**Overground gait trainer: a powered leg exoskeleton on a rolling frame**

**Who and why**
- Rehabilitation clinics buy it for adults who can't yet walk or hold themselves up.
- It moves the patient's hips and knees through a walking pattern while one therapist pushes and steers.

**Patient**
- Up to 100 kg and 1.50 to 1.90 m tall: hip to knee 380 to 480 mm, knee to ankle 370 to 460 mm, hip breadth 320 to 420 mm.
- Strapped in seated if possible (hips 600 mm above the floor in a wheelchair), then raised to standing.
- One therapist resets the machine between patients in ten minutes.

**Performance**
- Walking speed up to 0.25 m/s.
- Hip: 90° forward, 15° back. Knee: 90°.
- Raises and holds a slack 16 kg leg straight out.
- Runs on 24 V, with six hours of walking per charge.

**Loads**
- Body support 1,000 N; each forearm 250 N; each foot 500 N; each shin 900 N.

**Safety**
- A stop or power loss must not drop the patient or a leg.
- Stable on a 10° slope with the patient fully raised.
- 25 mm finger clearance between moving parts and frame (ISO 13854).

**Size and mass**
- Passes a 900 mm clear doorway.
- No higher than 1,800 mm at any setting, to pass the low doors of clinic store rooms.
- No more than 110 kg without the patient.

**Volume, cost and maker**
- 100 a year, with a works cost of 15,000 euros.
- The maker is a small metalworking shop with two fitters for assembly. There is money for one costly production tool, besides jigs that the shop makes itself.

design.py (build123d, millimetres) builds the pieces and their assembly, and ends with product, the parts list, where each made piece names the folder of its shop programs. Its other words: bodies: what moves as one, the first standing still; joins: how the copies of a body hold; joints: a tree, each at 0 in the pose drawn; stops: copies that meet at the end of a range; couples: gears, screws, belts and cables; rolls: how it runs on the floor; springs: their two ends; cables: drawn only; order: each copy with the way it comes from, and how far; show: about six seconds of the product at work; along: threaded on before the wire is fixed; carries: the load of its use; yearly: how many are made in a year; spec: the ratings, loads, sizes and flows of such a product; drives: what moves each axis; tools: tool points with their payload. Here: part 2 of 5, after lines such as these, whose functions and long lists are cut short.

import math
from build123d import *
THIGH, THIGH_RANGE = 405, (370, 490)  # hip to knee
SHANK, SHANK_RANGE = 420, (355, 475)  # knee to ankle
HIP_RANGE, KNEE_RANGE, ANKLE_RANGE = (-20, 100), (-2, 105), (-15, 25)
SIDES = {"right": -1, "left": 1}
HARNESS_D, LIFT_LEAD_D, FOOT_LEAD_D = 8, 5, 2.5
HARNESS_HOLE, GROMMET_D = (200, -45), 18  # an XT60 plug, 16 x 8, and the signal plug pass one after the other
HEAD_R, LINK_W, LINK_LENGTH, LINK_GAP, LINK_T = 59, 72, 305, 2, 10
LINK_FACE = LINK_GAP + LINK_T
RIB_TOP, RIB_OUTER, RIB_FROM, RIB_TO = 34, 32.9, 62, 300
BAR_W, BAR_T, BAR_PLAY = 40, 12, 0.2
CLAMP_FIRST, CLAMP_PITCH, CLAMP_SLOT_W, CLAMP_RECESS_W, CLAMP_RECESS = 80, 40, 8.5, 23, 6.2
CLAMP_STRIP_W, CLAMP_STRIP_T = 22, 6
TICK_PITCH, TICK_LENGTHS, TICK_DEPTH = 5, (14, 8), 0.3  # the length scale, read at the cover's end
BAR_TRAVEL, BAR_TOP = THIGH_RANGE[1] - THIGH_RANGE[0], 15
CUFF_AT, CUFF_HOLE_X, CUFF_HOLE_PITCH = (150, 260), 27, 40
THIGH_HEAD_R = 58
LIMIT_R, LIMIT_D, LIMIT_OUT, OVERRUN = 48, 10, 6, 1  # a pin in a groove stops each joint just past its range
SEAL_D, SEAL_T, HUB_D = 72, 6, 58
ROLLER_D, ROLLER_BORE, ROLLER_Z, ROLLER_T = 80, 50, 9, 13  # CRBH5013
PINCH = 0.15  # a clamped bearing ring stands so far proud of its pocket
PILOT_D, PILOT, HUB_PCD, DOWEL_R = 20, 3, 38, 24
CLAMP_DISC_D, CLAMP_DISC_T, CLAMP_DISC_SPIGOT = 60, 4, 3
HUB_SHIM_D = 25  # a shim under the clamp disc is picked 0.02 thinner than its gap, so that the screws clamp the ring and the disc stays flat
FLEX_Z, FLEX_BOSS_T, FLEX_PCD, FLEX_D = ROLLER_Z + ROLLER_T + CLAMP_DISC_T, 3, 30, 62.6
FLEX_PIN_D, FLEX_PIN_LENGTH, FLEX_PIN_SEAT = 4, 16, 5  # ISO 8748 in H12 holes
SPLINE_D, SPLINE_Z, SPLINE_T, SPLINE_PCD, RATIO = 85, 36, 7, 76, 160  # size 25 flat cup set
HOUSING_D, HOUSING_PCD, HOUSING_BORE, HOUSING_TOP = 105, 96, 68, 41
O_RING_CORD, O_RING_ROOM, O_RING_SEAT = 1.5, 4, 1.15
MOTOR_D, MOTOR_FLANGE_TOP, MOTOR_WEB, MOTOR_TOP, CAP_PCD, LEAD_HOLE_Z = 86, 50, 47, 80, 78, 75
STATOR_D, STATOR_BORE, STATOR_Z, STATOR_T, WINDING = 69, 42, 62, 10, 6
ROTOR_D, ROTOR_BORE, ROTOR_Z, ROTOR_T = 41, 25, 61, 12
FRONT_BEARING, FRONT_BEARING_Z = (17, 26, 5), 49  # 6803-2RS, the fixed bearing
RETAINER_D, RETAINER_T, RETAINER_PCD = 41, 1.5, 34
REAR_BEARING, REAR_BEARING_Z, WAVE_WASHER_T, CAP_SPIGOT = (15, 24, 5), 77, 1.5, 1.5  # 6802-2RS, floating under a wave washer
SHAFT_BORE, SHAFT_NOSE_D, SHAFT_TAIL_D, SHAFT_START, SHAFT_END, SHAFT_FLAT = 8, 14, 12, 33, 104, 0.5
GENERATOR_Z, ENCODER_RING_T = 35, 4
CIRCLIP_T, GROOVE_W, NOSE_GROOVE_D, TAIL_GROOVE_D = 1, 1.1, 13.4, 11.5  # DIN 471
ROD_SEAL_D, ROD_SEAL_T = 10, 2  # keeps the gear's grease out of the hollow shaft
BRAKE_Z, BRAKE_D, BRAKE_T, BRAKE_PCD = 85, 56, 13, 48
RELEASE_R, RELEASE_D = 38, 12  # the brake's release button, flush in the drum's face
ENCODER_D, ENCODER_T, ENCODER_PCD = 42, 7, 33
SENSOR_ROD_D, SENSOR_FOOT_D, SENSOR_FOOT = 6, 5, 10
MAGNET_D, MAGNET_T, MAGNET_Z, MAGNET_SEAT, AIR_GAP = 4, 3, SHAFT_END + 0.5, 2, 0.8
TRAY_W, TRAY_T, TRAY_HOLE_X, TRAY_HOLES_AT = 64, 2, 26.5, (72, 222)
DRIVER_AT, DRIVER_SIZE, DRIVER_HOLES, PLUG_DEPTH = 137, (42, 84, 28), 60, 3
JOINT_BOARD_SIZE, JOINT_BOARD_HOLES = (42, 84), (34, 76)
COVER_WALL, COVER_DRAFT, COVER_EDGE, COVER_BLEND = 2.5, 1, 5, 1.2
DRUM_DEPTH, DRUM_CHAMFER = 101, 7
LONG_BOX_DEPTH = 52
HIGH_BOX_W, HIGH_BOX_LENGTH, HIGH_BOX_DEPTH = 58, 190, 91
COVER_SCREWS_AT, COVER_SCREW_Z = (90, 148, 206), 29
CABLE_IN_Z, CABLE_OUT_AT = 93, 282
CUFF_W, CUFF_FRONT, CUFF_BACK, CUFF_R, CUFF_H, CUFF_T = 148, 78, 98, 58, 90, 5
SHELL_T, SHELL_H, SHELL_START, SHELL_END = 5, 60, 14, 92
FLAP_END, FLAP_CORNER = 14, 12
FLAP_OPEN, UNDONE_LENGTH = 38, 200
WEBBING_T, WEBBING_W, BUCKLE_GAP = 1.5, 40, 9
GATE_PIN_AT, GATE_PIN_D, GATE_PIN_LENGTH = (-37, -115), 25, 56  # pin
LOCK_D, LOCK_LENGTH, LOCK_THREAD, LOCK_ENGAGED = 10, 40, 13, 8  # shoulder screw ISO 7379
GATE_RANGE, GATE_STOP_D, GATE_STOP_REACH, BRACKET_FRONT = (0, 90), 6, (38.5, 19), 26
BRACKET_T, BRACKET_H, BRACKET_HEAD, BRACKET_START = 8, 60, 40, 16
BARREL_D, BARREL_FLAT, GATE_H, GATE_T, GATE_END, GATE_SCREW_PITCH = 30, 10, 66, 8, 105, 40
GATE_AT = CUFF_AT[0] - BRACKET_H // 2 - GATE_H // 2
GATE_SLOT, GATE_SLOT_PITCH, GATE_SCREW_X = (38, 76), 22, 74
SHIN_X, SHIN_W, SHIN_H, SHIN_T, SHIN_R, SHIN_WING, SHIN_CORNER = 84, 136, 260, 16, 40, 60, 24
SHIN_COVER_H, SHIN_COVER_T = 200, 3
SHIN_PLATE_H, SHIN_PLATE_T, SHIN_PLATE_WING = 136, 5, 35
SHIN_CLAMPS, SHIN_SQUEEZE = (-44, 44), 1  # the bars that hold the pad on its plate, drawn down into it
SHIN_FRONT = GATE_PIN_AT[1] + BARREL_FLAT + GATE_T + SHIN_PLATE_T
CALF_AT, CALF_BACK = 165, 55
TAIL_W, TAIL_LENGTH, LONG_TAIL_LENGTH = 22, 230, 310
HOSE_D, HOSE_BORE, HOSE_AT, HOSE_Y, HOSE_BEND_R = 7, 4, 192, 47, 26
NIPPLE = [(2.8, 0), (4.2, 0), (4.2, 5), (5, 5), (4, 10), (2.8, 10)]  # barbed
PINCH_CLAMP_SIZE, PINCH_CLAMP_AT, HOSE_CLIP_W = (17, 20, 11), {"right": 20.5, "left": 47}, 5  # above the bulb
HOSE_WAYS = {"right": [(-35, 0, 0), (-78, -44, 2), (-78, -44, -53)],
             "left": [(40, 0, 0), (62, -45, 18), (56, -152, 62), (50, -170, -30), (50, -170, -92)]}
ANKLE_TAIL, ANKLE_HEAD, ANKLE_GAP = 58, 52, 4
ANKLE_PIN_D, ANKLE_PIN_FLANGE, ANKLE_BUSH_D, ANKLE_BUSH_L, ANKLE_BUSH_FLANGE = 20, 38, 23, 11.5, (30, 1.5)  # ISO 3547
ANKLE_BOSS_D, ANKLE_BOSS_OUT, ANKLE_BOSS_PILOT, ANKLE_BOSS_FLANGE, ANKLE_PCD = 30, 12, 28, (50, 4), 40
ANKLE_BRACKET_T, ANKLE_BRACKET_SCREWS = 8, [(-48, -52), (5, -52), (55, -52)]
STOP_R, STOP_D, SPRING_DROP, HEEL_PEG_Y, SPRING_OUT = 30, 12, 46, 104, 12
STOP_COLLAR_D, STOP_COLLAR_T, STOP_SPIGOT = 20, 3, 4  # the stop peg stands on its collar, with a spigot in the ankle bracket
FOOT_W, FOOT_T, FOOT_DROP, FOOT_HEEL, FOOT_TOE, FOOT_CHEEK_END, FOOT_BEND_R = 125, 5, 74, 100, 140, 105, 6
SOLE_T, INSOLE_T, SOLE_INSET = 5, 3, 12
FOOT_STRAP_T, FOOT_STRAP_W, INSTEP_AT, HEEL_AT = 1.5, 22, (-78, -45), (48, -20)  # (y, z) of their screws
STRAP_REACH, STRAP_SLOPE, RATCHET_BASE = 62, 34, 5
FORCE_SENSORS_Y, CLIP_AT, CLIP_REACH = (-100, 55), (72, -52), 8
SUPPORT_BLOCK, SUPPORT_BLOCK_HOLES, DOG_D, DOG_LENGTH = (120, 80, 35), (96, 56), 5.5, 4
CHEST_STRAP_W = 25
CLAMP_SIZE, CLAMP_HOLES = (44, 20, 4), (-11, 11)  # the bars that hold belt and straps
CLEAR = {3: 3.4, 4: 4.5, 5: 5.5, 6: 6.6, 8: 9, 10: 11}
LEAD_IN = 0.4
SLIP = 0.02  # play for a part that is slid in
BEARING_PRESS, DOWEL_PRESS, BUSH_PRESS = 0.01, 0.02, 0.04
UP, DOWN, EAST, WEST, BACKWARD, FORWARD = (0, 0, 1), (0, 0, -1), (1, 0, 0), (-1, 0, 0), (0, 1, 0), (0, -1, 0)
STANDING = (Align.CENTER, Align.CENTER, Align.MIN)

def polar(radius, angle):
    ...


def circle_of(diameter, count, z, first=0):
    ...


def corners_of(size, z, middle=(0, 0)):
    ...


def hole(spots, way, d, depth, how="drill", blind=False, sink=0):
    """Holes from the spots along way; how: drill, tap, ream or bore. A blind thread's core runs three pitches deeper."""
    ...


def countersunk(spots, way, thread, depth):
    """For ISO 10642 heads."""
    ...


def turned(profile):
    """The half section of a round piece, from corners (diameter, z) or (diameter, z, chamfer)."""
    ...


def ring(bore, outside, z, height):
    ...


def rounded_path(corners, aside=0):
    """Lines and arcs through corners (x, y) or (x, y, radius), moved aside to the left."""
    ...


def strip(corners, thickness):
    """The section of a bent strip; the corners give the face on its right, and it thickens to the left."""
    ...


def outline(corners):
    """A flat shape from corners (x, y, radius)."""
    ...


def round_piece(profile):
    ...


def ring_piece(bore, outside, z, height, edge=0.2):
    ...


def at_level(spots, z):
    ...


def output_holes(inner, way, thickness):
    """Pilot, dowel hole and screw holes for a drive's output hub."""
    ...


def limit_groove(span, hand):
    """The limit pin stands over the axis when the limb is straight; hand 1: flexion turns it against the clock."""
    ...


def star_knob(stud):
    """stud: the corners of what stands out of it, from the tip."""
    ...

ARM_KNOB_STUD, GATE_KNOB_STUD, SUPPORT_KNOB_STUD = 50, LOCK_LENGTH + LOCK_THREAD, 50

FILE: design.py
def make_support_knob():
    return star_knob([(DOG_D, -SUPPORT_KNOB_STUD, 0.5), (DOG_D, DOG_LENGTH - SUPPORT_KNOB_STUD), (8, DOG_LENGTH - SUPPORT_KNOB_STUD, 0.3), (8, 0)])


# ==== Drive module
CUFF_SPOTS = [(s * CUFF_HOLE_X, -r + k * CUFF_HOLE_PITCH / 2) for s in (-1, 1) for r in CUFF_AT for k in (-1, 1)]
TRAY_SPOTS = [(s * TRAY_HOLE_X, -r) for s in (-1, 1) for r in TRAY_HOLES_AT]
DRIVER_SPOTS = [(0, -DRIVER_AT + s * DRIVER_HOLES / 2) for s in (-1, 1)]
# Dowels let each housing on in one way only
FOOT_DOWELS, FLANGE_DOWEL, CAP_DOWEL = [polar(HOUSING_PCD / 2, angle) for angle in (30, 270)], (HOUSING_PCD / 2, 0), (CAP_PCD / 2, 0)


def clamp_slot(width):
    """The clamp screws meet its ends at the shortest and the longest setting."""
    span = BAR_TRAVEL + CLAMP_PITCH
    with BuildSketch() as slot:
        with Locations((0, -CLAMP_FIRST - span / 2)):
            SlotCenterToCenter(span - CLAMP_SLOT_W + 8, width, rotation=90)
    return slot.sketch


def make_link():
    inner = (BAR_W + BAR_PLAY) / 2
    with BuildPart() as link:
        with BuildSketch(Plane.XY.offset(LINK_GAP)) as plan:
            Circle(HEAD_R)
            Rectangle(LINK_W, LINK_LENGTH, align=(Align.CENTER, Align.MAX))
            fillet([v for v in plan.vertices() if abs(abs(v.X) - LINK_W / 2) < 0.1], 8)
        extrude(amount=LINK_T)
        with BuildSketch(Plane.XY.offset(LINK_FACE)):
            with Locations(*[(s * (inner + RIB_OUTER) / 2, -(RIB_FROM + RIB_TO) / 2) for s in (-1, 1)]):
                RectangleRounded(RIB_OUTER - inner, RIB_TO - RIB_FROM, 4)
        extrude(amount=RIB_TOP - LINK_FACE)
        extrude(Plane.XY.offset(LINK_GAP) * clamp_slot(CLAMP_SLOT_W), LINK_T, mode=Mode.SUBTRACT)
        extrude(Plane.XY.offset(LINK_GAP) * clamp_slot(CLAMP_RECESS_W), CLAMP_RECESS, mode=Mode.SUBTRACT)
        hole([(0, 0, LINK_FACE)], DOWN, ROLLER_D + SLIP, LINK_FACE - ROLLER_Z, "bore", blind=True, sink=ROLLER_D + 2 * LEAD_IN)
        hole([(0, 0, ROLLER_Z)], DOWN, SEAL_D, ROLLER_Z - LINK_GAP, "bore", sink=SEAL_D + 2 * LEAD_IN)
        hole([(0, LIMIT_R, LINK_GAP)], UP, LIMIT_D - DOWEL_PRESS, LINK_T, "ream")
        countersunk(circle_of(HOUSING_PCD, 6, LINK_GAP), UP, 4, LINK_T)
        hole(at_level(FOOT_DOWELS, LINK_FACE), DOWN, 4 - DOWEL_PRESS, 6, "ream", blind=True)
        hole(at_level(CUFF_SPOTS, LINK_GAP), UP, 6, 13.5, "tap", blind=True)
        hole(at_level(TRAY_SPOTS, RIB_TOP), DOWN, 4, 8, "tap", blind=True)
        for s in (-1, 1):
            hole([(s * RIB_OUTER, -r, COVER_SCREW_Z) for r in COVER_SCREWS_AT], (-s, 0, 0), 4, RIB_OUTER - inner, "tap")
    return link.part


def make_clamp_strip():
    with BuildPart() as clamp:
        with BuildSketch():
            SlotCenterToCenter(CLAMP_PITCH, CLAMP_STRIP_W, rotation=90)
        extrude(amount=CLAMP_STRIP_T)
        countersunk([(0, s * CLAMP_PITCH / 2, 0) for s in (-1, 1)], UP, 8, CLAMP_STRIP_T)
    return clamp.part


def scale_ticks(shortest):
    """(place along the bar, length) of each tick."""
    return [(shortest - LINK_LENGTH + k * TICK_PITCH, TICK_LENGTHS[(shortest // TICK_PITCH + k) % 2]) for k in range(BAR_TRAVEL // TICK_PITCH + 1)]


def engrave_scale(shortest, face):
    for y, length in scale_ticks(shortest):
        with Locations((0, y, face)):
            Box(length, TICK_DEPTH * math.sqrt(2), TICK_DEPTH * math.sqrt(2), rotation=(45, 0, 0), mode=Mode.SUBTRACT)


def bar_clamp_spots(shortest):
    return [(0, shortest - CLAMP_FIRST - k * CLAMP_PITCH) for k in (0, 1)]


def thigh_bar(side):
    top = THIGH_RANGE[0] - CLAMP_FIRST + BAR_TOP
    with BuildPart() as bar:
        with BuildSketch() as plan:
            Circle(THIGH_HEAD_R)
            Rectangle(BAR_W, top, align=(Align.CENTER, Align.MIN))
            fillet([v for v in plan.vertices() if abs(abs(v.X) - BAR_W / 2) < 0.1], 10)
        extrude(amount=-BAR_T)
        extrude(limit_groove(KNEE_RANGE, side), LIMIT_OUT + 0.5, dir=DOWN, mode=Mode.SUBTRACT)
        output_holes(-BAR_T, UP, BAR_T)
        hole(at_level(bar_clamp_spots(THIGH_RANGE[0]), -BAR_T), UP, 8, BAR_T, "tap")
        engrave_scale(THIGH_RANGE[0], 0)
    return bar.part


def make_left_thigh_bar():
    return thigh_bar(SIDES["left"])


def make_right_thigh_bar():
    return thigh_bar(SIDES["right"])


def make_shank_bar():
    """x runs backward; the foot's stop peg meets the ends of the curved slot."""
    top, half, slack = SHANK_RANGE[0] - CLAMP_FIRST + BAR_TOP, BAR_W / 2, math.degrees(0.25 / STOP_R)
    with BuildPart() as bar:
        back = [(ANKLE_HEAD / 2, -ANKLE_TAIL, 20), (ANKLE_HEAD / 2, 12, 30), (half, 40, 30), (half, top, 10)]
        extrude(outline(back + [(-x, y, r) for x, y, r in back[::-1]]), BAR_T / 2, both=True)
        with BuildSketch():
            with BuildLine():
                swing = CenterArc((0, 0), STOP_R, -90 - sum(ANKLE_RANGE) / 2 + ANKLE_RANGE[0] + slack, ANKLE_RANGE[1] - ANKLE_RANGE[0] - 2 * slack)
            SlotArc(swing, STOP_D + 0.5)
        extrude(amount=BAR_T, both=True, mode=Mode.SUBTRACT)
        hole([(0, 0, BAR_T / 2)], DOWN, ANKLE_BOSS_PILOT, BAR_T, "bore", sink=ANKLE_BOSS_PILOT + 2 * LEAD_IN)
        hole(circle_of(ANKLE_PCD, 4, BAR_T / 2, 45), DOWN, 5, BAR_T, "tap")
        hole([(0, -SPRING_DROP, BAR_T / 2)], DOWN, 8, BAR_T, "tap")
        hole(at_level(bar_clamp_spots(SHANK_RANGE[0]), BAR_T / 2), DOWN, 8, BAR_T, "tap")
        for s in (-1, 1):  # it serves both legs
            engrave_scale(SHANK_RANGE[0], s * BAR_T / 2)
    return bar.part


ROLLER_TOP, SPLINE_TOP, FLEX_BOSS_TOP = ROLLER_Z + ROLLER_T, SPLINE_Z + SPLINE_T, FLEX_Z + FLEX_BOSS_T
FRONT_BEARING_TOP, REAR_BEARING_TOP = FRONT_BEARING_Z + FRONT_BEARING[2], REAR_BEARING_Z + REAR_BEARING[2]
HUB_TOP, HOUSING_FOOT, WEB_TOP, BRAKE_TOP = ROLLER_TOP - CLAMP_DISC_SPIGOT, LINK_FACE + PINCH, FRONT_BEARING_TOP - PINCH, BRAKE_Z + BRAKE_T
NOSE_END, TAIL_START, CAP_SHOULDER = SPLINE_TOP + 0.5, BRAKE_Z + 1, REAR_BEARING_TOP + WAVE_WASHER_T
SPIGOT_D = PILOT_D - 0.03
HUB_PROFILE = [(SENSOR_FOOT_D, -PILOT), (SPIGOT_D, -PILOT, LEAD_IN), (SPIGOT_D, 0), (HUB_D, 0, LEAD_IN), (HUB_D, ROLLER_Z, 0.8), (ROLLER_BORE - SLIP, ROLLER_Z),
               (ROLLER_BORE - SLIP, HUB_TOP, LEAD_IN), (SPIGOT_D, HUB_TOP), (SPIGOT_D, FLEX_BOSS_TOP, LEAD_IN), (SENSOR_FOOT_D, FLEX_BOSS_TOP)]
CLAMP_DISC_PROFILE = [(PILOT_D, HUB_TOP + PINCH, LEAD_IN), (ROLLER_BORE - 0.1, HUB_TOP + PINCH, LEAD_IN), (ROLLER_BORE - 0.1, ROLLER_TOP), (CLAMP_DISC_D, ROLLER_TOP, LEAD_IN),
                      (CLAMP_DISC_D, FLEX_Z - 1), (40, FLEX_Z - 1), (40, FLEX_Z), (PILOT_D, FLEX_Z)]
GEAR_HOUSING_PROFILE = [(ROLLER_D + O_RING_ROOM, HOUSING_FOOT), (HOUSING_D, HOUSING_FOOT, LEAD_IN), (HOUSING_D, HOUSING_TOP, LEAD_IN), (SPLINE_D + O_RING_ROOM, HOUSING_TOP),
                        (SPLINE_D + O_RING_ROOM, HOUSING_TOP - O_RING_SEAT), (SPLINE_D + 0.03, HOUSING_TOP - O_RING_SEAT, 0.3), (SPLINE_D + 0.03, SPLINE_Z), (HOUSING_BORE, SPLINE_Z),
                        (HOUSING_BORE, ROLLER_TOP), (ROLLER_D + SLIP, ROLLER_TOP), (ROLLER_D + SLIP, LINK_FACE + O_RING_SEAT, 0.3), (ROLLER_D + O_RING_ROOM, LINK_FACE + O_RING_SEAT)]
MOTOR_HOUSING_PROFILE = [(SPLINE_D + 0.03, HOUSING_TOP, 0.3), (HOUSING_D, HOUSING_TOP, LEAD_IN), (HOUSING_D, MOTOR_FLANGE_TOP, LEAD_IN), (MOTOR_D, MOTOR_FLANGE_TOP),
                         (MOTOR_D, MOTOR_TOP, LEAD_IN), (STATOR_D + 0.04, MOTOR_TOP, LEAD_IN), (STATOR_D + 0.04, STATOR_Z), (STATOR_D - 3, STATOR_Z), (STATOR_D - 3, WEB_TOP),
                         (FRONT_BEARING[1] + SLIP, WEB_TOP, LEAD_IN), (FRONT_BEARING[1] + SLIP, FRONT_BEARING_Z), (FRONT_BEARING[1] - 3, FRONT_BEARING_Z),
                         (FRONT_BEARING[1] - 3, MOTOR_WEB), (SPLINE_D + 0.03, MOTOR_WEB)]
MOTOR_CAP_PROFILE = [(REAR_BEARING[1] + SLIP, REAR_BEARING_Z, LEAD_IN), (REAR_BEARING[1] + 8, REAR_BEARING_Z, LEAD_IN), (REAR_BEARING[1] + 8, MOTOR_TOP - CAP_SPIGOT),
                     (STATOR_D, MOTOR_TOP - CAP_SPIGOT, LEAD_IN), (STATOR_D, MOTOR_TOP), (MOTOR_D, MOTOR_TOP), (MOTOR_D, BRAKE_Z, LEAD_IN),
                     (REAR_BEARING[1] - 5, BRAKE_Z), (REAR_BEARING[1] - 5, CAP_SHOULDER), (REAR_BEARING[1] + SLIP, CAP_SHOULDER)]
NOSE_SEAT, FRONT_SEAT, REAR_SEAT, TAIL_SEAT = SHAFT_NOSE_D - SLIP, FRONT_BEARING[0] + BEARING_PRESS, REAR_BEARING[0] + BEARING_PRESS, SHAFT_TAIL_D - SLIP
ROTOR_SHAFT_PROFILE = [(SHAFT_BORE, SHAFT_START), (NOSE_SEAT, SHAFT_START, 0.2), (NOSE_SEAT, NOSE_END), (FRONT_SEAT, NOSE_END, LEAD_IN),
                       (FRONT_SEAT, FRONT_BEARING_TOP), (FRONT_BEARING[0] + 2.6, FRONT_BEARING_TOP), (FRONT_BEARING[0] + 2.6, ROTOR_Z - 3), (ROTOR_BORE + 3, ROTOR_Z - 3),
                       (ROTOR_BORE + 3, ROTOR_Z), (ROTOR_BORE - 0.04, ROTOR_Z), (ROTOR_BORE - 0.04, ROTOR_Z + ROTOR_T + 1, LEAD_IN), (REAR_BEARING[0] + 2.6, ROTOR_Z + ROTOR_T + 1),
                       (REAR_BEARING[0] + 2.6, REAR_BEARING_Z), (REAR_SEAT, REAR_BEARING_Z), (REAR_SEAT, TAIL_START, LEAD_IN), (TAIL_SEAT, TAIL_START),
                       (TAIL_SEAT, SHAFT_END, 0.2), (SHAFT_BORE, SHAFT_END)]
SHAFT_FLATS = [(SHAFT_NOSE_D / 2 - SHAFT_FLAT, SHAFT_START, NOSE_END), (SHAFT_TAIL_D / 2 - SHAFT_FLAT, TAIL_START, SHAFT_END)]  # from the axis; from, to
SHAFT_GROOVES = [(NOSE_GROOVE_D, GENERATOR_Z - GROOVE_W), (TAIL_GROOVE_D, BRAKE_TOP + ENCODER_RING_T)]  # diameter, from
SPACER_PROFILE = [(FRONT_BEARING[0] + 0.1, SPLINE_TOP), (FRONT_BEARING[0] + 2.8, SPLINE_TOP), (FRONT_BEARING[0] + 2.8, FRONT_BEARING_Z), (FRONT_BEARING[0] + 0.1, FRONT_BEARING_Z)]
SENSOR_ROD_PROFILE = [(0, FLEX_BOSS_TOP - SENSOR_FOOT), (SENSOR_FOOT_D + DOWEL_PRESS, FLEX_BOSS_TOP - SENSOR_FOOT, LEAD_IN), (SENSOR_FOOT_D + DOWEL_PRESS, FLEX_BOSS_TOP),
                      (SENSOR_ROD_D, FLEX_BOSS_TOP), (SENSOR_ROD_D, MAGNET_Z + MAGNET_SEAT, LEAD_IN), (0, MAGNET_Z + MAGNET_SEAT)]


def make_output_hub():
    with BuildPart() as hub:
        revolve(turned(HUB_PROFILE), Axis.Z)
        hole(circle_of(HUB_PCD, 6, 0), UP, 6, 9.5, "tap", blind=True)
        hole([(0, DOWEL_R, 0)], UP, 4 - DOWEL_PRESS, 5, "ream", blind=True)
        hole(circle_of(FLEX_PCD, 3, HUB_TOP), DOWN, FLEX_PIN_D, FLEX_PIN_SEAT, blind=True)
        hole(circle_of(FLEX_PCD, 6, HUB_TOP, 30), DOWN, 4, 11.5, "tap", blind=True)
    return hub.part


def make_hub_shim():
    return round_piece([(PILOT_D, 0), (HUB_SHIM_D, 0), (HUB_SHIM_D, PINCH), (PILOT_D, PINCH)])


def make_clamp_disc():
    with BuildPart() as disc:
        revolve(turned(CLAMP_DISC_PROFILE), Axis.Z)
        hole(circle_of(FLEX_PCD, 6, FLEX_Z, 30), DOWN, CLEAR[4], FLEX_Z - HUB_TOP)
        hole(circle_of(FLEX_PCD, 3, FLEX_Z), DOWN, FLEX_PIN_D, FLEX_Z - HUB_TOP)
    return disc.part


def make_gear_housing():
    with BuildPart() as housing:
        revolve(turned(GEAR_HOUSING_PROFILE), Axis.Z)
        hole(circle_of(HOUSING_PCD, 6, HOUSING_FOOT), UP, 4, 11.5, "tap", blind=True)
        hole(at_level(FOOT_DOWELS, HOUSING_FOOT), UP, 4 + SLIP, 7, "ream", blind=True)
        hole([(*FLANGE_DOWEL, HOUSING_TOP)], DOWN, 4 - DOWEL_PRESS, 6, "ream", blind=True)
        hole(circle_of(HOUSING_PCD, 4, HOUSING_TOP, 45), DOWN, 4, 8.5, "tap", blind=True)
        hole(circle_of(SPLINE_PCD, 12, SPLINE_Z), DOWN, 3, 6.5, "tap", blind=True)
    return housing.part


def make_motor_housing():
    with BuildPart() as housing:
        revolve(turned(MOTOR_HOUSING_PROFILE), Axis.Z)
        hole(circle_of(HOUSING_PCD, 4, HOUSING_TOP, 45), UP, CLEAR[4], MOTOR_FLANGE_TOP - HOUSING_TOP)
        hole(circle_of(CAP_PCD, 4, MOTOR_TOP, 45), DOWN, 3, 6.5, "tap", blind=True)
        hole([(*FLANGE_DOWEL, HOUSING_TOP)], UP, 4.1, MOTOR_FLANGE_TOP - HOUSING_TOP)
        hole([(*CAP_DOWEL, MOTOR_TOP)], DOWN, 4 - DOWEL_PRESS, 7, "ream", blind=True)
        hole(circle_of(RETAINER_PCD, 3, WEB_TOP), DOWN, 3, WEB_TOP - MOTOR_WEB, "tap")
        hole([(0, -MOTOR_D / 2, LEAD_HOLE_Z)], BACKWARD, 6, (MOTOR_D - STATOR_D) / 2 + 1)
    return housing.part


def make_motor_cap():
    with BuildPart() as cap:
        revolve(turned(MOTOR_CAP_PROFILE), Axis.Z)
        hole(circle_of(CAP_PCD, 4, BRAKE_Z, 45), DOWN, CLEAR[3], BRAKE_Z - MOTOR_TOP)
        hole([(*CAP_DOWEL, BRAKE_Z)], DOWN, 4.1, BRAKE_Z - MOTOR_TOP)
        hole(circle_of(BRAKE_PCD, 3, BRAKE_Z, 30), DOWN, 3, BRAKE_Z - MOTOR_TOP + CAP_SPIGOT, "tap")
    return cap.part


def make_rotor_shaft():
    """Flats drive the wave generator, the brake and the encoder ring; a circlip at each end holds them."""
    with BuildPart() as shaft:
        revolve(turned(ROTOR_SHAFT_PROFILE), Axis.Z)
        for flat, start, end in SHAFT_FLATS:
            with Locations((flat - SLIP / 2, 0, start)):
                Box(2, SHAFT_NOSE_D, end - start, align=(Align.MIN, Align.CENTER, Align.MIN), mode=Mode.SUBTRACT)
        for d, start in SHAFT_GROOVES:
            revolve(ring(d, d + 2, start, GROOVE_W), Axis.Z, mode=Mode.SUBTRACT)
        hole([(0, 0, SHAFT_START)], UP, ROD_SEAL_D, ROD_SEAL_T, "bore", blind=True)
    return shaft.part


def flat_in_bore(flat, start, end):
    with Locations((flat, 0, start)):
        Box(1, 6, end - start, align=(Align.MIN, Align.CENTER, Align.MIN))


def make_rod_seal():
    return ring_piece(SENSOR_ROD_D - 0.3, ROD_SEAL_D + 0.2, SHAFT_START, ROD_SEAL_T)


def make_shaft_spacer():
    return round_piece(SPACER_PROFILE)


def make_bearing_retainer():
    with BuildPart() as retainer:
        Cylinder(RETAINER_D / 2, RETAINER_T, align=STANDING)
        hole([(0, 0, 0)], UP, FRONT_BEARING[1] - 3, RETAINER_T)
        hole(circle_of(RETAINER_PCD, 3, 0), UP, CLEAR[3], RETAINER_T)
    return retainer.part


def make_wave_washer():
    # Drawn as the ring that its waves fill when they are pressed down from 2.5
    return ring_piece(REAR_BEARING[1] - 4.5, REAR_BEARING[1] - 0.2, REAR_BEARING_TOP, WAVE_WASHER_T)


def circlip(groove):
    with BuildPart() as clip:
        revolve(ring(groove, groove + 4, 0, CIRCLIP_T), Axis.Z)
        Box(groove, 2, CIRCLIP_T, align=(Align.MIN, Align.CENTER, Align.MIN), mode=Mode.SUBTRACT)
    return clip.part


def make_nose_circlip():
    return circlip(NOSE_GROOVE_D)


def make_tail_circlip():
    return circlip(TAIL_GROOVE_D)


def make_sensor_rod():
    """Pressed into the hub up to its shoulder; it holds the magnet beyond the end of the shaft."""
    with BuildPart() as rod:
        revolve(turned(SENSOR_ROD_PROFILE), Axis.Z)
        hole([(0, 0, MAGNET_Z + MAGNET_SEAT)], DOWN, MAGNET_D + 0.1, MAGNET_SEAT, blind=True)
    return rod.part


def make_output_seal():
    top, case, lip = LINK_GAP + SEAL_T, SEAL_D + 0.3, HUB_D - 0.6
    return round_piece([(lip, LINK_GAP), (case, LINK_GAP), (case, top), (SEAL_D - 3, top), (SEAL_D - 3, LINK_GAP + 1.5), (HUB_D + 3, LINK_GAP + 1.5), (HUB_D + 3, top - 1), (lip, top - 1)])


def make_roller_inner_ring():
    return ring_piece(ROLLER_BORE, (ROLLER_BORE + ROLLER_D) / 2 - 0.1, ROLLER_Z, ROLLER_T)


def make_roller_outer_ring():
    return ring_piece((ROLLER_BORE + ROLLER_D) / 2, ROLLER_D, ROLLER_Z, ROLLER_T)


def make_flexspline():
    with BuildPart() as cup:
        revolve(turned([(PILOT_D, FLEX_Z), (FLEX_D, FLEX_Z), (FLEX_D, SPLINE_TOP), (FLEX_D - 1.6, SPLINE_TOP), (FLEX_D - 1.6, FLEX_Z + 0.8),
                        (40, FLEX_Z + 0.8), (40, FLEX_BOSS_TOP), (PILOT_D, FLEX_BOSS_TOP)]), Axis.Z)
        hole(circle_of(FLEX_PCD, 6, FLEX_Z, 30), UP, CLEAR[4], FLEX_BOSS_T)
        hole(circle_of(FLEX_PCD, 3, FLEX_Z), UP, FLEX_PIN_D, FLEX_BOSS_T)
    return cup.part


def make_circular_spline():
    with BuildPart() as spline:
        revolve(ring(FLEX_D + 0.2, SPLINE_D, SPLINE_Z, SPLINE_T), Axis.Z)
        hole(circle_of(SPLINE_PCD, 12, SPLINE_Z), UP, CLEAR[3], SPLINE_T)
    return spline.part


def make_wave_generator():
    with BuildPart() as generator:
        revolve(turned([(SHAFT_NOSE_D, GENERATOR_Z), (24, GENERATOR_Z), (24, SPLINE_Z + 3), (45, SPLINE_Z + 3), (45, SPLINE_Z), (FLEX_D - 1.8, SPLINE_Z, 0.3),
                        (FLEX_D - 1.8, SPLINE_TOP), (SHAFT_NOSE_D, SPLINE_TOP)]), Axis.Z)
        flat_in_bore(SHAFT_FLATS[0][0], GENERATOR_Z, SPLINE_TOP)
    return generator.part


def make_o_ring(bore):
    with BuildPart() as o_ring:
        Torus((bore + O_RING_CORD) / 2, O_RING_CORD / 2)
    return o_ring.part


def make_stator():
    with BuildPart() as stator:
        revolve(ring(STATOR_BORE, STATOR_D, STATOR_Z, STATOR_T), Axis.Z)
        revolve(ring(STATOR_BORE + 2, STATOR_D - 5, STATOR_Z - WINDING, STATOR_T + 2 * WINDING), Axis.Z)
    return stator.part


def make_rotor():
    return ring_piece(ROTOR_BORE, ROTOR_D, ROTOR_Z, ROTOR_T)


def bearing_ring(sizes, outer):
    bore, outside, width = sizes
    return ring_piece(bore + 3, outside, 0, width) if outer else ring_piece(bore, bore + 2.9, 0, width)


def make_front_bearing_inner():
    return bearing_ring(FRONT_BEARING, False)


def make_front_bearing_outer():
    return bearing_ring(FRONT_BEARING, True)


def make_rear_bearing_inner():
    return bearing_ring(REAR_BEARING, False)


def make_rear_bearing_outer():
    return bearing_ring(REAR_BEARING, True)


def make_brake():
    with BuildPart() as brake:
        revolve(ring(19, BRAKE_D, BRAKE_Z, BRAKE_T), Axis.Z)
        revolve(ring(19, 41, BRAKE_Z + 1.9, 2.2), Axis.Z, mode=Mode.SUBTRACT)
        hole(circle_of(BRAKE_PCD, 3, BRAKE_TOP, 30), DOWN, CLEAR[3], BRAKE_T)
        hole(circle_of(BRAKE_PCD, 3, BRAKE_TOP, 30), DOWN, 6, 3)
        hole(circle_of(ENCODER_PCD, 2, BRAKE_TOP), DOWN, 3, 7)
    return brake.part


def make_brake_release():
    """Pressed, its lever lifts the armature, and the joint can be moved by hand."""
    with BuildPart() as release:
        with Locations((0, RELEASE_R, BRAKE_TOP)):
            Cylinder(RELEASE_D / 2, LINK_FACE + DRUM_DEPTH - BRAKE_TOP, align=STANDING)
            Box(10, RELEASE_R - ENCODER_D / 2 - 1, 3, align=(Align.CENTER, Align.MAX, Align.MIN))
        chamfer(release.edges().group_by(Axis.Z)[-1], 0.5)
    return release.part


def make_brake_disc():
    with BuildPart() as disc:
        revolve(ring(SHAFT_TAIL_D, 18, BRAKE_Z + 1, BRAKE_T - 1), Axis.Z)
        revolve(ring(SHAFT_TAIL_D, 40, BRAKE_Z + 2, 2), Axis.Z)
        flat_in_bore(*SHAFT_FLATS[1][:2], BRAKE_TOP)
    return disc.part


def make_encoder_ring():
    with BuildPart() as magnets:
        revolve(ring(SHAFT_TAIL_D, 20, BRAKE_TOP, ENCODER_RING_T), Axis.Z)
        flat_in_bore(SHAFT_FLATS[1][0], BRAKE_TOP, BRAKE_TOP + ENCODER_RING_T)
    return magnets.part


def make_encoder_head():
    rim, sensor = BRAKE_TOP + ENCODER_T, MAGNET_Z + MAGNET_T + AIR_GAP
    with BuildPart() as head:
        revolve(turned([(22, BRAKE_TOP), (ENCODER_D, BRAKE_TOP), (ENCODER_D, rim), (26, rim), (26, sensor + 1.2), (0, sensor + 1.2), (0, sensor), (22, sensor)]), Axis.Z)
        hole(circle_of(ENCODER_PCD, 2, BRAKE_TOP), UP, CLEAR[3], ENCODER_T)
    return head.part


def make_sensor_magnet():
    return round_piece([(0, 0), (MAGNET_D, 0, 0.15), (MAGNET_D, MAGNET_T, 0.15), (0, MAGNET_T)])


def make_tray():
    with BuildPart() as tray:
        with BuildSketch():
            with Locations((0, -sum(TRAY_HOLES_AT) / 2)):
                RectangleRounded(TRAY_W, TRAY_HOLES_AT[1] - TRAY_HOLES_AT[0] + 16, 4)
        extrude(amount=TRAY_T)
        hole(at_level(TRAY_SPOTS, 0), UP, CLEAR[4], TRAY_T)
        hole(at_level(DRIVER_SPOTS, 0), UP, CLEAR[4], TRAY_T)
    return tray.part


def make_servo_driver():
    with BuildPart() as driver:
        Box(*DRIVER_SIZE, align=STANDING)
        with Locations((9, 0, 17)):  # an XT60 and a signal socket, one over the other: in, and out at the far end
            Box(16, DRIVER_SIZE[1] + 2 * PLUG_DEPTH, 18)
        with Locations((-11, DRIVER_SIZE[1] / 2, 10)):  # motor socket
            Box(14, 2 * PLUG_DEPTH, 9)
        with Locations((-11, DRIVER_SIZE[1] / 2, 22)):  # rotor encoder socket
            Box(14, 2 * PLUG_DEPTH, 6)
        hole([(x, y + DRIVER_AT, 0) for x, y in DRIVER_SPOTS], UP, 4, 8)
        hole(corners_of(JOINT_BOARD_HOLES, DRIVER_SIZE[2]), DOWN, 3, 8)
    return driver.part


def sharp_edges(part):
    def is_sharp(edge):
        normals = [face.normal_at(edge @ 0.5) for face in part.faces() if any(edge.is_same(other) for other in face.edges())]
        return len(normals) == 2 and normals[0].dot(normals[1]) < 0.95

    return part.edges().filter_by(is_sharp)


def cover_body(wall):
    """The cover's outside (wall 0), or the room in it: a drum, a long low box and a short high one."""
    below = 1 if wall else 0
    base, inset = Plane.XY.offset(LINK_FACE - below), wall - below * math.tan(math.radians(COVER_DRAFT))
    with BuildPart() as body:
        for width, length, depth in ((LINK_W, LINK_LENGTH, LONG_BOX_DEPTH), (HIGH_BOX_W, HIGH_BOX_LENGTH, HIGH_BOX_DEPTH)):
            with BuildSketch(base):
                with Locations((0, -length / 2)):
                    RectangleRounded(width - 2 * inset, length - 2 * inset, 8 - inset)
            extrude(amount=depth - wall + below, taper=COVER_DRAFT)
            fillet(body.edges().group_by(Axis.Z)[-1], COVER_EDGE - wall)
        top = HEAD_R - wall - (DRUM_DEPTH - wall) * math.tan(math.radians(COVER_DRAFT))
        revolve(turned([(0, LINK_FACE - below), (2 * (HEAD_R - inset), LINK_FACE - below), (2 * top, LINK_FACE + DRUM_DEPTH - wall, DRUM_CHAMFER - 0.6 * wall), (0, LINK_FACE + DRUM_DEPTH - wall)]), Axis.Z)
        fillet([edge for edge in sharp_edges(body.part) if (edge @ 0.5).Z > LINK_FACE + 1], COVER_BLEND)
    return body.part


def bar_notch(beyond):
    """The sliding bar's way through the cover's end, and so far beyond it."""
    with BuildPart() as notch:
        with BuildSketch(Plane.XZ.offset(RIB_TO)):
            with Locations((0, LINK_FACE - 1)):
                Trapezoid(BAR_W + 3, BAR_T + 2, 86, align=(Align.CENTER, Align.MIN))
        extrude(amount=LINK_LENGTH - RIB_TO + beyond)
    return notch.part


def cover_openings():
    """The moulded ones: the notch for the sliding bar, and the hole that a cable leaves by."""
    notch = bar_notch(1)
    with BuildPart() as openings:
        add(notch)
        with Locations((0, -CABLE_OUT_AT, LINK_FACE + LONG_BOX_DEPTH - COVER_WALL - 1)):
            Cylinder(GROMMET_D / 2, COVER_WALL + 2, align=STANDING)
    return openings.part


def cover_skin(half_width, z):
    return half_width - (z - LINK_FACE) * math.tan(math.radians(COVER_DRAFT))


def make_cover():
    outside, room, openings = cover_body(0), cover_body(COVER_WALL), cover_openings()
    with BuildPart() as cover:
        add(outside)
        add(room, mode=Mode.SUBTRACT)
        add(openings, mode=Mode.SUBTRACT)
        for s in (-1, 1):
            hole([(s * LINK_W / 2, -r, COVER_SCREW_Z) for r in COVER_SCREWS_AT], (-s, 0, 0), CLEAR[4], COVER_WALL + 1)
        hole([(0, HEAD_R, CABLE_IN_Z)], FORWARD, GROMMET_D, COVER_WALL + 3)
        hole([(0, RELEASE_R, LINK_FACE + DRUM_DEPTH)], DOWN, RELEASE_D + 1, COVER_WALL)
    return cover.part


# ==== Cuffs and shin gates
CUFF_MIDDLE, CUFF_INNER, CUFF_END = SHELL_T + CUFF_W / 2, SHELL_T + CUFF_W, CUFF_BACK - CUFF_R - 24
CUFF_SCREWS = [(SHELL_T, CUFF_HOLE_X, s * CUFF_HOLE_PITCH / 2) for s in (-1, 1)]
BAND_SCREWS = {EAST: [(SHELL_T, CUFF_HOLE_X, 0)], FORWARD: [(CUFF_MIDDLE, CUFF_BACK, s * SHELL_H / 4) for s in (-1, 1)]}  # by the way that their heads face


def make_cuff_shell():
    with BuildPart() as shell:
        extrude(strip([(SHELL_T, SHELL_START), (SHELL_T, CUFF_BACK, CUFF_R), (SHELL_END, CUFF_BACK)], SHELL_T), SHELL_H / 2, both=True)
        fillet(shell.edges().filter_by(Axis.X).group_by(Axis.Y)[0], 4)
        fillet(shell.edges().filter_by(Axis.Y).group_by(Axis.X)[-1], 12)
        hole(CUFF_SCREWS, WEST, CLEAR[6], SHELL_T)
        for way, spots in BAND_SCREWS.items():
            hole(spots, tuple(-Vector(way)), 5, SHELL_T, "tap")
    return shell.part


def cuff_band(flap):
    """From the inner side round the back and the outside; its front is a flap that the strap holds shut."""
    with BuildPart() as band:
        extrude(strip([(CUFF_INNER, CUFF_END), (CUFF_INNER, CUFF_BACK, CUFF_R), (SHELL_T, CUFF_BACK, CUFF_R), *flap], CUFF_T), CUFF_H / 2, both=True)
        fillet(band.edges().filter_by(lambda edge: abs(edge.length - CUFF_T) < 0.01).sort_by_distance(flap[-1])[:2], FLAP_CORNER)
        hole(CUFF_SCREWS, EAST, 12, CUFF_T)  # room for the screw heads
        for way, spots in BAND_SCREWS.items():
            hole(spots, way, CLEAR[5], CUFF_T)
    return band.part

def make_cuff_band():
    return cuff_band([(SHELL_T, -CUFF_FRONT, CUFF_R), (CUFF_INNER, -CUFF_FRONT, CUFF_R), (CUFF_INNER, CUFF_R - CUFF_FRONT + FLAP_END)])


def make_undone_cuff_band():
    lead = CUFF_R * math.tan(math.radians(FLAP_OPEN / 2))
    corner = Vector(SHELL_T, CUFF_R - CUFF_FRONT - lead)
    end = corner + Vector(*polar(lead + math.radians(180 - FLAP_OPEN) * CUFF_R + CUFF_W - 2 * CUFF_R + FLAP_END, FLAP_OPEN - 90))
    return cuff_band([(corner.X, corner.Y, CUFF_R), (end.X, end.Y)])


def webbing(corners):
    with BuildPart() as strap:
        extrude(strip(corners, WEBBING_T), WEBBING_W / 2, both=True)
    return strap.part


def make_cuff_strap():
    return webbing([(CUFF_INNER, CUFF_BACK - CUFF_R), (CUFF_INNER, -CUFF_FRONT, CUFF_R), (CUFF_MIDDLE + BUCKLE_GAP, -CUFF_FRONT)])


def make_buckle_tab():
    return webbing([(CUFF_MIDDLE - BUCKLE_GAP, -CUFF_FRONT), (SHELL_T, -CUFF_FRONT, CUFF_R), (SHELL_T, 0)])


UNDONE_TAB_END = (-34, -52)


def make_undone_buckle_tab():
    return webbing([UNDONE_TAB_END, (SHELL_T, UNDONE_TAB_END[1], 8), (SHELL_T, 0)])


def make_undone_cuff_strap():
    with BuildPart() as strap:
        Box(UNDONE_LENGTH, WEBBING_W, WEBBING_T, align=(Align.MAX, Align.CENTER, Align.MIN))
    return strap.part


def buckle_half(end):
    """x runs along the webbing, which lies under z = 0 and goes behind the half's bar."""
    with BuildPart() as half:
        with BuildSketch():
            RectangleRounded(64, 50, 5)
            with Locations((-6, 31), (-6, -31)):
                Circle(12, mode=Mode.SUBTRACT)
            with Locations((end * 26, 0)):
                Rectangle(3, WEBBING_W, mode=Mode.SUBTRACT)
            with Locations((8 - end * 32 + end * 0.1, 0)):
                Rectangle(64, 52, mode=Mode.SUBTRACT)
            with Locations((-end * 60, 0)):
                Rectangle(64, 52, mode=Mode.SUBTRACT)
        extrude(amount=7)
        with Locations((end * (BUCKLE_GAP + 3.5), 0, 0)):
            Box(6, 46, 2 * WEBBING_T + 2)
            Box(6, WEBBING_W + 0.4, WEBBING_T, align=(Align.CENTER, Align.CENTER, Align.MAX), mode=Mode.SUBTRACT)
    return half.part


def make_buckle_socket():
    with BuildPart() as socket:
        add(buckle_half(-1))
        with BuildSketch():
            with Locations((-7, 0)):
                RectangleRounded(28, 34, 4)
        extrude(amount=11, taper=10)
        with Locations((-3, 0, 3.5)):
            Box(22, 34, 4, mode=Mode.SUBTRACT)
    return socket.part


def make_buckle_prong():
    with BuildPart() as prong:
        add(buckle_half(1))
        with Locations(*[(-2, y, 3.5) for y in (-14.5, 0, 14.5)]):
            Box(22, 5, 4)
    return prong.part


def make_adjuster():
    with BuildPart() as adjuster:
        with BuildSketch():
            RectangleRounded(CHEST_STRAP_W + 8, 38, 5)
            with Locations((0, -9), (0, 9)):
                Rectangle(CHEST_STRAP_W, 6, mode=Mode.SUBTRACT)
        extrude(amount=6)
        with Locations((0, 0, -WEBBING_T / 2)):
            Box(CHEST_STRAP_W + 8, 8, WEBBING_T + 4)
            Box(CHEST_STRAP_W + 0.4, 8, WEBBING_T, mode=Mode.SUBTRACT)
    return adjuster.part


GATE_STOPS = [(GATE_PIN_AT[0] + GATE_STOP_REACH[0], GATE_PIN_AT[1] + BARREL_FLAT + GATE_T + GATE_STOP_D / 2),
              (GATE_PIN_AT[0] + BARREL_FLAT - GATE_STOP_D / 2, GATE_PIN_AT[1] - GATE_STOP_REACH[1])]  # shut, open


def make_gate_bracket():
    """It serves both legs, turned over: the stop pins go into whichever end is up."""
    (x, y), half = GATE_PIN_AT, BRACKET_HEAD / 2
    with BuildPart() as bracket:
        extrude(outline([(BRACKET_T, -BRACKET_START, 1), (0, -BRACKET_START, 1), (0, y + half, 16), (x - half, y + half, 10), (x - half, y - BRACKET_FRONT, 14), (BRACKET_T, y - BRACKET_FRONT, 14)]), BRACKET_H / 2, both=True)
        hole([(x, y, BRACKET_H / 2)], DOWN, GATE_PIN_D, BRACKET_H, "ream", sink=GATE_PIN_D + 1)
        for s in (-1, 1):
            hole(at_level(GATE_STOPS, s * BRACKET_H / 2), (0, 0, -s), GATE_STOP_D - DOWEL_PRESS, 10, "ream", blind=True)
        hole([(x - half, y, 0)], EAST, LOCK_D, GATE_KNOB_STUD - LOCK_ENGAGED, "ream", blind=True)
        hole([(x - half + GATE_KNOB_STUD - LOCK_ENGAGED, y, 0)], EAST, 8, LOCK_ENGAGED + 2, "tap", blind=True)
        hole([(BRACKET_T, -CUFF_HOLE_X, s * CUFF_HOLE_PITCH / 2) for s in (-1, 1)], WEST, CLEAR[6], BRACKET_T)
    return bracket.part


GATE_POST_PROFILE = [(0, -GATE_PIN_LENGTH), (GATE_PIN_D - 0.06, -GATE_PIN_LENGTH, 1), (GATE_PIN_D - 0.06, 0), (BARREL_D, 0, 0.5), (BARREL_D, GATE_H, 2), (0, GATE_H)]


def make_gate_post():
    """The plain, hardened shoulder of the star knob's screw passes right through the cross hole and locks the gate shut."""
    with BuildPart() as post:
        revolve(turned(GATE_POST_PROFILE), Axis.Z)
        with Locations((0, BARREL_FLAT, -1)):
            Box(BARREL_D, BARREL_D, GATE_H + 1, align=(Align.CENTER, Align.MIN, Align.MIN), mode=Mode.SUBTRACT)
        hole([(0, BARREL_FLAT, GATE_H / 2 + s * GATE_SCREW_PITCH / 2) for s in (-1, 1)], FORWARD, 6, 13.5, "tap", blind=True)
        hole([(-GATE_PIN_D / 2, 0, -BRACKET_H / 2)], EAST, LOCK_D + 0.1, GATE_PIN_D)
    return post.part


def make_gate_arm():
    start, half = GATE_PIN_AT[0] - 11, GATE_H / 2 - 0.5
    with BuildPart() as arm:
        extrude(outline([(start, -half, 2), (GATE_END, -half, 24), (GATE_END, half, 24), (start, half, 2)]), GATE_T, dir=DOWN)
        with BuildSketch():
            with Locations(*[(sum(GATE_SLOT) / 2, s * GATE_SLOT_PITCH / 2) for s in (-1, 1)]):
                SlotCenterToCenter(GATE_SLOT[1] - GATE_SLOT[0], 6)
        extrude(amount=-GATE_T, mode=Mode.SUBTRACT)
        countersunk([(GATE_PIN_AT[0], s * GATE_SCREW_PITCH / 2, -GATE_T) for s in (-1, 1)], UP, 6, GATE_T)
    return arm.part


def make_shin_plate():
    turn = SHIN_W / 2 - SHIN_R + SHIN_R * math.tan(math.radians(SHIN_PLATE_WING / 2))
    wing = Vector(turn, 0) + Vector(*polar(turn - SHIN_W / 2 + SHIN_R + 6, SHIN_PLATE_WING))
    with BuildPart() as plate:
        extrude(strip([(wing.X, wing.Y), (turn, 0, SHIN_R), (-turn, 0, SHIN_R), (-wing.X, wing.Y)], SHIN_PLATE_T), SHIN_PLATE_H / 2, both=True)
        hole([(GATE_SCREW_X - SHIN_X, 0, k * GATE_SLOT_PITCH / 2) for k in (-5, -3, -1, 1, 3, 5)], FORWARD, 5, SHIN_PLATE_T, "tap")
        hole([(x, 0, z) for x in CLAMP_HOLES for z in SHIN_CLAMPS], FORWARD, 5, SHIN_PLATE_T, "tap")
    return plate.part


def make_shin_pad():
    half = SHIN_W / 2
    with BuildPart() as pad:
        extrude(strip([(-half, SHIN_WING), (-half, 0, SHIN_R), (half, 0, SHIN_R), (half, SHIN_WING)], SHIN_COVER_T), SHIN_COVER_H / 2, both=True)
        fillet(pad.edges().filter_by(Axis.X).group_by(Axis.Y)[-1], 3)
        hole([(x, 0, z) for x in CLAMP_HOLES for z in SHIN_CLAMPS], BACKWARD, CLEAR[5], SHIN_COVER_T)
    return pad.part


def air_cushion(side):
    """The hose's port lies low on the outer wing."""
    half, nipple = SHIN_W / 2 - SHIN_COVER_T, round_piece(NIPPLE)

    def section(skin):
        x, face, r, end = half - skin, SHIN_COVER_T + skin, SHIN_R - SHIN_COVER_T - skin, SHIN_WING - 2 - skin
        return strip([(-x, end), (-x, face, r), (x, face, r), (x, end)], SHIN_T - 2 * skin)

    with BuildPart() as cushion:
        extrude(section(0), SHIN_H / 2, both=True)
        with BuildSketch(Plane.XZ):
            RectangleRounded(2 * half + 2, SHIN_H, SHIN_CORNER)
        extrude(amount=-SHIN_WING, mode=Mode.INTERSECT)
        extrude(section(3), SHIN_H / 2 - 14, both=True, mode=Mode.SUBTRACT)
        for skin, mode in ((3, Mode.ADD), (0, Mode.SUBTRACT)):  # it lies over the pad's clamp bars
            with Locations(*[(0, SHIN_COVER_T, z) for z in SHIN_CLAMPS]):
                Box(CLAMP_SIZE[0] + 2 * skin + 1, CLAMP_SIZE[2] + skin, CLAMP_SIZE[1] + 2 * skin + 1, align=(Align.CENTER, Align.MIN, Align.CENTER), mode=mode)
        port = (-half, HOSE_Y, side * (HOSE_AT - GATE_AT))
        hole([port], EAST, NIPPLE[0][0], 4)
        with Locations(Plane(port, z_dir=WEST)):
            add(nipple)
    return cushion.part


def make_right_air_cushion():
    return air_cushion(SIDES["right"])


def make_left_air_cushion():
    return air_cushion(SIDES["left"])


def make_calf_strap():
    half, back = SHIN_W / 2, CALF_BACK - SHIN_FRONT
    return webbing([(-half, SHIN_R), (-half, back, 50), (-BUCKLE_GAP, back)])


def strap_tail(length):
    half = TAIL_W / 2
    with BuildPart() as tail:
        extrude(outline([(half, 0, 1), (-half, 0, 1), (-half, -length, 1), (half, 14 - length, 1)]), WEBBING_T, dir=UP)
    return tail.part


def make_strap_tail():
    return strap_tail(TAIL_LENGTH)


def make_long_strap_tail():
    return strap_tail(LONG_TAIL_LENGTH)


def hose_path(side):
    with BuildLine() as path:
        FilletPolyline((0, 0, 0), *HOSE_WAYS[side], radius=HOSE_BEND_R)
    return path.wire()


def hose(side):
    path = hose_path(side)
    with BuildPart() as tube:
        with BuildSketch(Plane.YZ):
            Circle(HOSE_D / 2)
            Circle(HOSE_BORE / 2, mode=Mode.SUBTRACT)
        sweep(path=path)
    return tube.part


def make_right_hose():
    return hose("right")


def make_left_hose():
    return hose("left")


def make_hose_clip():
    return ring_piece(HOSE_D - 0.4, HOSE_D + 3, 0, HOSE_CLIP_W)


def make_pinch_clamp():
    wide, long, deep = PINCH_CLAMP_SIZE
    with BuildPart() as clamp:
        with BuildSketch(Plane.XZ):
            RectangleRounded(wide, long, 6)
            RectangleRounded(wide - 4, long - 4, 4, mode=Mode.SUBTRACT)
        extrude(amount=deep / 2, both=True)
        hole([(0, 0, -long / 2)], UP, HOSE_D - 0.4, long)
    return clamp.part


def make_bulb():
    with BuildPart() as bulb:
        with BuildSketch(Plane.XZ):
            with BuildLine():
                Polyline((7, -16), (5, -16), (5, 0), *[(d / 2, z) for d, z in NIPPLE[1:]], (NIPPLE[0][0] / 2, -18))
                Spline((NIPPLE[0][0] / 2, -18), (15, -35), (20, -58), (15, -79), (1.5, -91))
                Polyline((1.5, -91), (1.5, -100), (5, -100), (6, -93))  # inlet valve
                Spline((6, -93), (18, -80), (23, -58), (18, -34), (7, -16))
            make_face()
        revolve(axis=Axis.Z)
        with Locations(Plane((0, -3, -8), z_dir=FORWARD)):  # bleed screw
            Cylinder(3, 10, align=STANDING)
    return bulb.part


# ==== Ankles and feet
STOP_PEG_AT, HEEL_PEG_AT = polar(STOP_R, -90 - sum(ANKLE_RANGE) / 2), (HEEL_PEG_Y, -SPRING_DROP)


def foot_cheek(outer):
    low, front, back = -FOOT_DROP + FOOT_T + FOOT_BEND_R, -FOOT_CHEEK_END, FOOT_HEEL
    crest = [(18, 20, 22), (-18, 20, 22)] if outer else [(30, -2, 12), (-10, -28, 30)]
    top = [(back, -35, 6), (HEEL_AT[0] + 12, -35, 4), (HEEL_AT[0] + 12, -2, 10), *([(42, -2, 8)] if outer else []), *crest, *([(-50, -28, 20)] if outer else []), (front, -28, 14)]
    edges = rounded_path([(back, low), *top, (front, low)])
    return Face(Wire([*edges, Edge.make_line((front, low), (back, low))]))


def sole_outline(inset):
    half = FOOT_W / 2 - inset
    return outline([(half, FOOT_HEEL - 1, 6), (-half, FOOT_HEEL - 1, 6), (-half, -FOOT_TOE, 22), (half, -FOOT_TOE, 22)])


def foot_plate(side):
    """The tall cheek stands on the outer side."""
    half, r = FOOT_W / 2, FOOT_T + FOOT_BEND_R
    trough = [(-half, r + 1 - FOOT_DROP), (-half, -FOOT_DROP, r), (half, -FOOT_DROP, r), (half, r + 1 - FOOT_DROP)]
    with BuildPart() as plate:
        extrude(Plane.XZ.offset(-FOOT_HEEL) * strip(trough, FOOT_T), FOOT_HEEL + FOOT_CHEEK_END, dir=FORWARD)
        extrude(Pos(0, 0, -FOOT_DROP) * sole_outline(SOLE_INSET), FOOT_T, dir=UP)
        for s in (-1, 1):
            extrude(Plane.YZ.offset(s * half) * foot_cheek(s == side), FOOT_T, dir=(-s, 0, 0))
            hole([(s * half, *spot) for spot in (INSTEP_AT, HEEL_AT)], (-s, 0, 0), 4, FOOT_T, "tap")
        hole([(side * half, 0, 0)], (-side, 0, 0), 8.2, FOOT_T)
        countersunk([(side * (half - FOOT_T), *STOP_PEG_AT)], (side, 0, 0), 6, FOOT_T)
        countersunk([(side * (half - FOOT_T), *spot) for spot in ANKLE_BRACKET_SCREWS], (side, 0, 0), 5, FOOT_T)
    return plate.part


def make_left_foot_plate():
    return foot_plate(SIDES["left"])


def make_right_foot_plate():
    return foot_plate(SIDES["right"])


def make_ankle_bracket():
    """It spreads the pivot's moment along the foot plate's cheek; x runs backward."""
    low, tail, face = FOOT_T + FOOT_BEND_R - FOOT_DROP, HEEL_PEG_Y + 10, ANKLE_BRACKET_T / 2
    with BuildPart() as bracket:
        extrude(outline([(CLIP_AT[0] + 10, low, 10), (tail, -55, 8), (tail, -35, 8), (33, -35, 6), (24, 20, 20), (-18, 20, 22), (-62, -46, 10), (-62, low, 4)]), face, both=True)
        hole([(0, 0, face)], DOWN, 8.2, ANKLE_BRACKET_T)
        hole([(*STOP_PEG_AT, face)], DOWN, STOP_D, ANKLE_BRACKET_T, "ream")
        for size, spots in ((8, [HEEL_PEG_AT]), (5, ANKLE_BRACKET_SCREWS), (4, [CLIP_AT])):
            hole(at_level(spots, face), DOWN, size, ANKLE_BRACKET_T, "tap")
    return bracket.part


def make_sole():
    with BuildPart() as sole:
        extrude(sole_outline(SOLE_INSET), SOLE_T, dir=DOWN)
    return sole.part


def make_insole():
    with BuildPart() as insole:
        extrude(sole_outline(SOLE_INSET), INSOLE_T, dir=UP)
    return insole.part


def make_force_sensor():
    return round_piece([(0, 0), (18, 0), (18, 0.4), (0, 0.4)])


def make_cable_clip():
    with BuildPart() as clip:
        with BuildSketch():
            with Locations((0, -CLIP_REACH / 2)):
                Rectangle(9, CLIP_REACH)
            Circle(4.5)
        extrude(amount=1)
        with Locations((0, -CLIP_REACH, 2.5)):
            Cylinder(2.5, 9, rotation=(0, 90, 0))
        hole([(-4.5, -CLIP_REACH, 2.5)], EAST, FOOT_LEAD_D, 9)
        hole([(0, 0, 0)], UP, 4.2, 1)
    return clip.part


RATCHET_SEAT = Plane((FOOT_W / 2 - STRAP_SLOPE / 2, STRAP_REACH - STRAP_SLOPE / 2, 0), x_dir=(1, -1, 0), z_dir=(1, 1, 0))  # x runs down the slope


def on_slope(along, above):
    return tuple(RATCHET_SEAT.from_local_coords((along, 0, above)))[:2]


def make_ratchet_strap():
    half = FOOT_W / 2
    with BuildPart() as strap:
        extrude(strip([on_slope(-10, 0), (half, STRAP_REACH - STRAP_SLOPE, 20), (half, -12)], FOOT_STRAP_T), FOOT_STRAP_W / 2, both=True)
        fillet(strap.edges().filter_by(Axis.X).group_by(Axis.Y)[0], 8)
        hole([(half, 0, 0)], EAST, CLEAR[4], FOOT_STRAP_T)
        hole([tuple(RATCHET_SEAT.origin)], tuple(RATCHET_SEAT.z_dir), CLEAR[4], FOOT_STRAP_T)
    return strap.part


def make_ladder_strap():
    # From the outer cheek round the shoe and through the ratchet; its teeth are left off
    half, above = FOOT_W / 2, FOOT_STRAP_T + RATCHET_BASE
    way = [(-half, -12), (-half, STRAP_REACH - STRAP_SLOPE, 20), (STRAP_SLOPE - half, STRAP_REACH, 30),
           (*on_slope(above - STRAP_SLOPE / math.sqrt(2), above), 14), (*on_slope(30, above), 20), on_slope(68, above + 23)]
    with BuildPart() as strap:
        extrude(strip(way, FOOT_STRAP_T), FOOT_STRAP_W / 2, both=True)
        fillet(strap.edges().filter_by(Axis.X).group_by(Axis.Y)[0], 8)
        hole([(-half, 0, 0)], WEST, CLEAR[4], FOOT_STRAP_T)
    return strap.part


def make_ratchet():
    with BuildPart() as ratchet:
        extrude(Plane.XZ * outline([(20, 0, 0.5), (-10, 0, 0.5), (-10, 11, 2), (-28, 15, 1), (-27, 18, 1), (20, 12, 3)]), FOOT_STRAP_W / 2 + 3, both=True)
        with Locations((5, 0, RATCHET_BASE)):
            Box(30, FOOT_STRAP_W + 0.2, FOOT_STRAP_T, align=STANDING, mode=Mode.SUBTRACT)
        hole([(0, 0, 0)], UP, 4, RATCHET_BASE)
    return ratchet.part


ANKLE_SHOULDER, ANKLE_SLEEVE_LENGTH = ANKLE_GAP - ANKLE_BUSH_FLANGE[1] - 0.1, ANKLE_GAP + BAR_T + ANKLE_BOSS_OUT + ANKLE_BUSH_FLANGE[1] + 0.2
ANKLE_SLEEVE_PROFILE = [(8.2, 0), (ANKLE_PIN_FLANGE, 0, 0.3), (ANKLE_PIN_FLANGE, ANKLE_SHOULDER, 0.3), (ANKLE_PIN_D - 0.05, ANKLE_SHOULDER),
                        (ANKLE_PIN_D - 0.05, ANKLE_SLEEVE_LENGTH, 0.3), (8.2, ANKLE_SLEEVE_LENGTH)]
ANKLE_BOSS_PROFILE = [(ANKLE_BUSH_D, -BAR_T, LEAD_IN), (ANKLE_BOSS_PILOT - SLIP, -BAR_T, LEAD_IN), (ANKLE_BOSS_PILOT - SLIP, 0), (ANKLE_BOSS_FLANGE[0], 0, LEAD_IN),
                      (*ANKLE_BOSS_FLANGE, LEAD_IN), (ANKLE_BOSS_D, ANKLE_BOSS_FLANGE[1]), (ANKLE_BOSS_D, ANKLE_BOSS_OUT, LEAD_IN), (ANKLE_BUSH_D, ANKLE_BOSS_OUT, LEAD_IN)]
STOP_LENGTH = ANKLE_GAP + BAR_T - 1
STOP_PEG_PROFILE = [(0, -STOP_SPIGOT), (STOP_D - SLIP, -STOP_SPIGOT, LEAD_IN), (STOP_D - SLIP, 0), (STOP_COLLAR_D, 0, 0.2), (STOP_COLLAR_D, STOP_COLLAR_T, LEAD_IN),
                    (STOP_D, STOP_COLLAR_T), (STOP_D, STOP_LENGTH, LEAD_IN), (0, STOP_LENGTH)]


def make_ankle_boss():
    with BuildPart() as boss:
        revolve(turned(ANKLE_BOSS_PROFILE), Axis.Z)
        hole(circle_of(ANKLE_PCD, 4, ANKLE_BOSS_FLANGE[1], 45), DOWN, CLEAR[5], ANKLE_BOSS_FLANGE[1])
    return boss.part


def make_ankle_sleeve():
    return round_piece(ANKLE_SLEEVE_PROFILE)
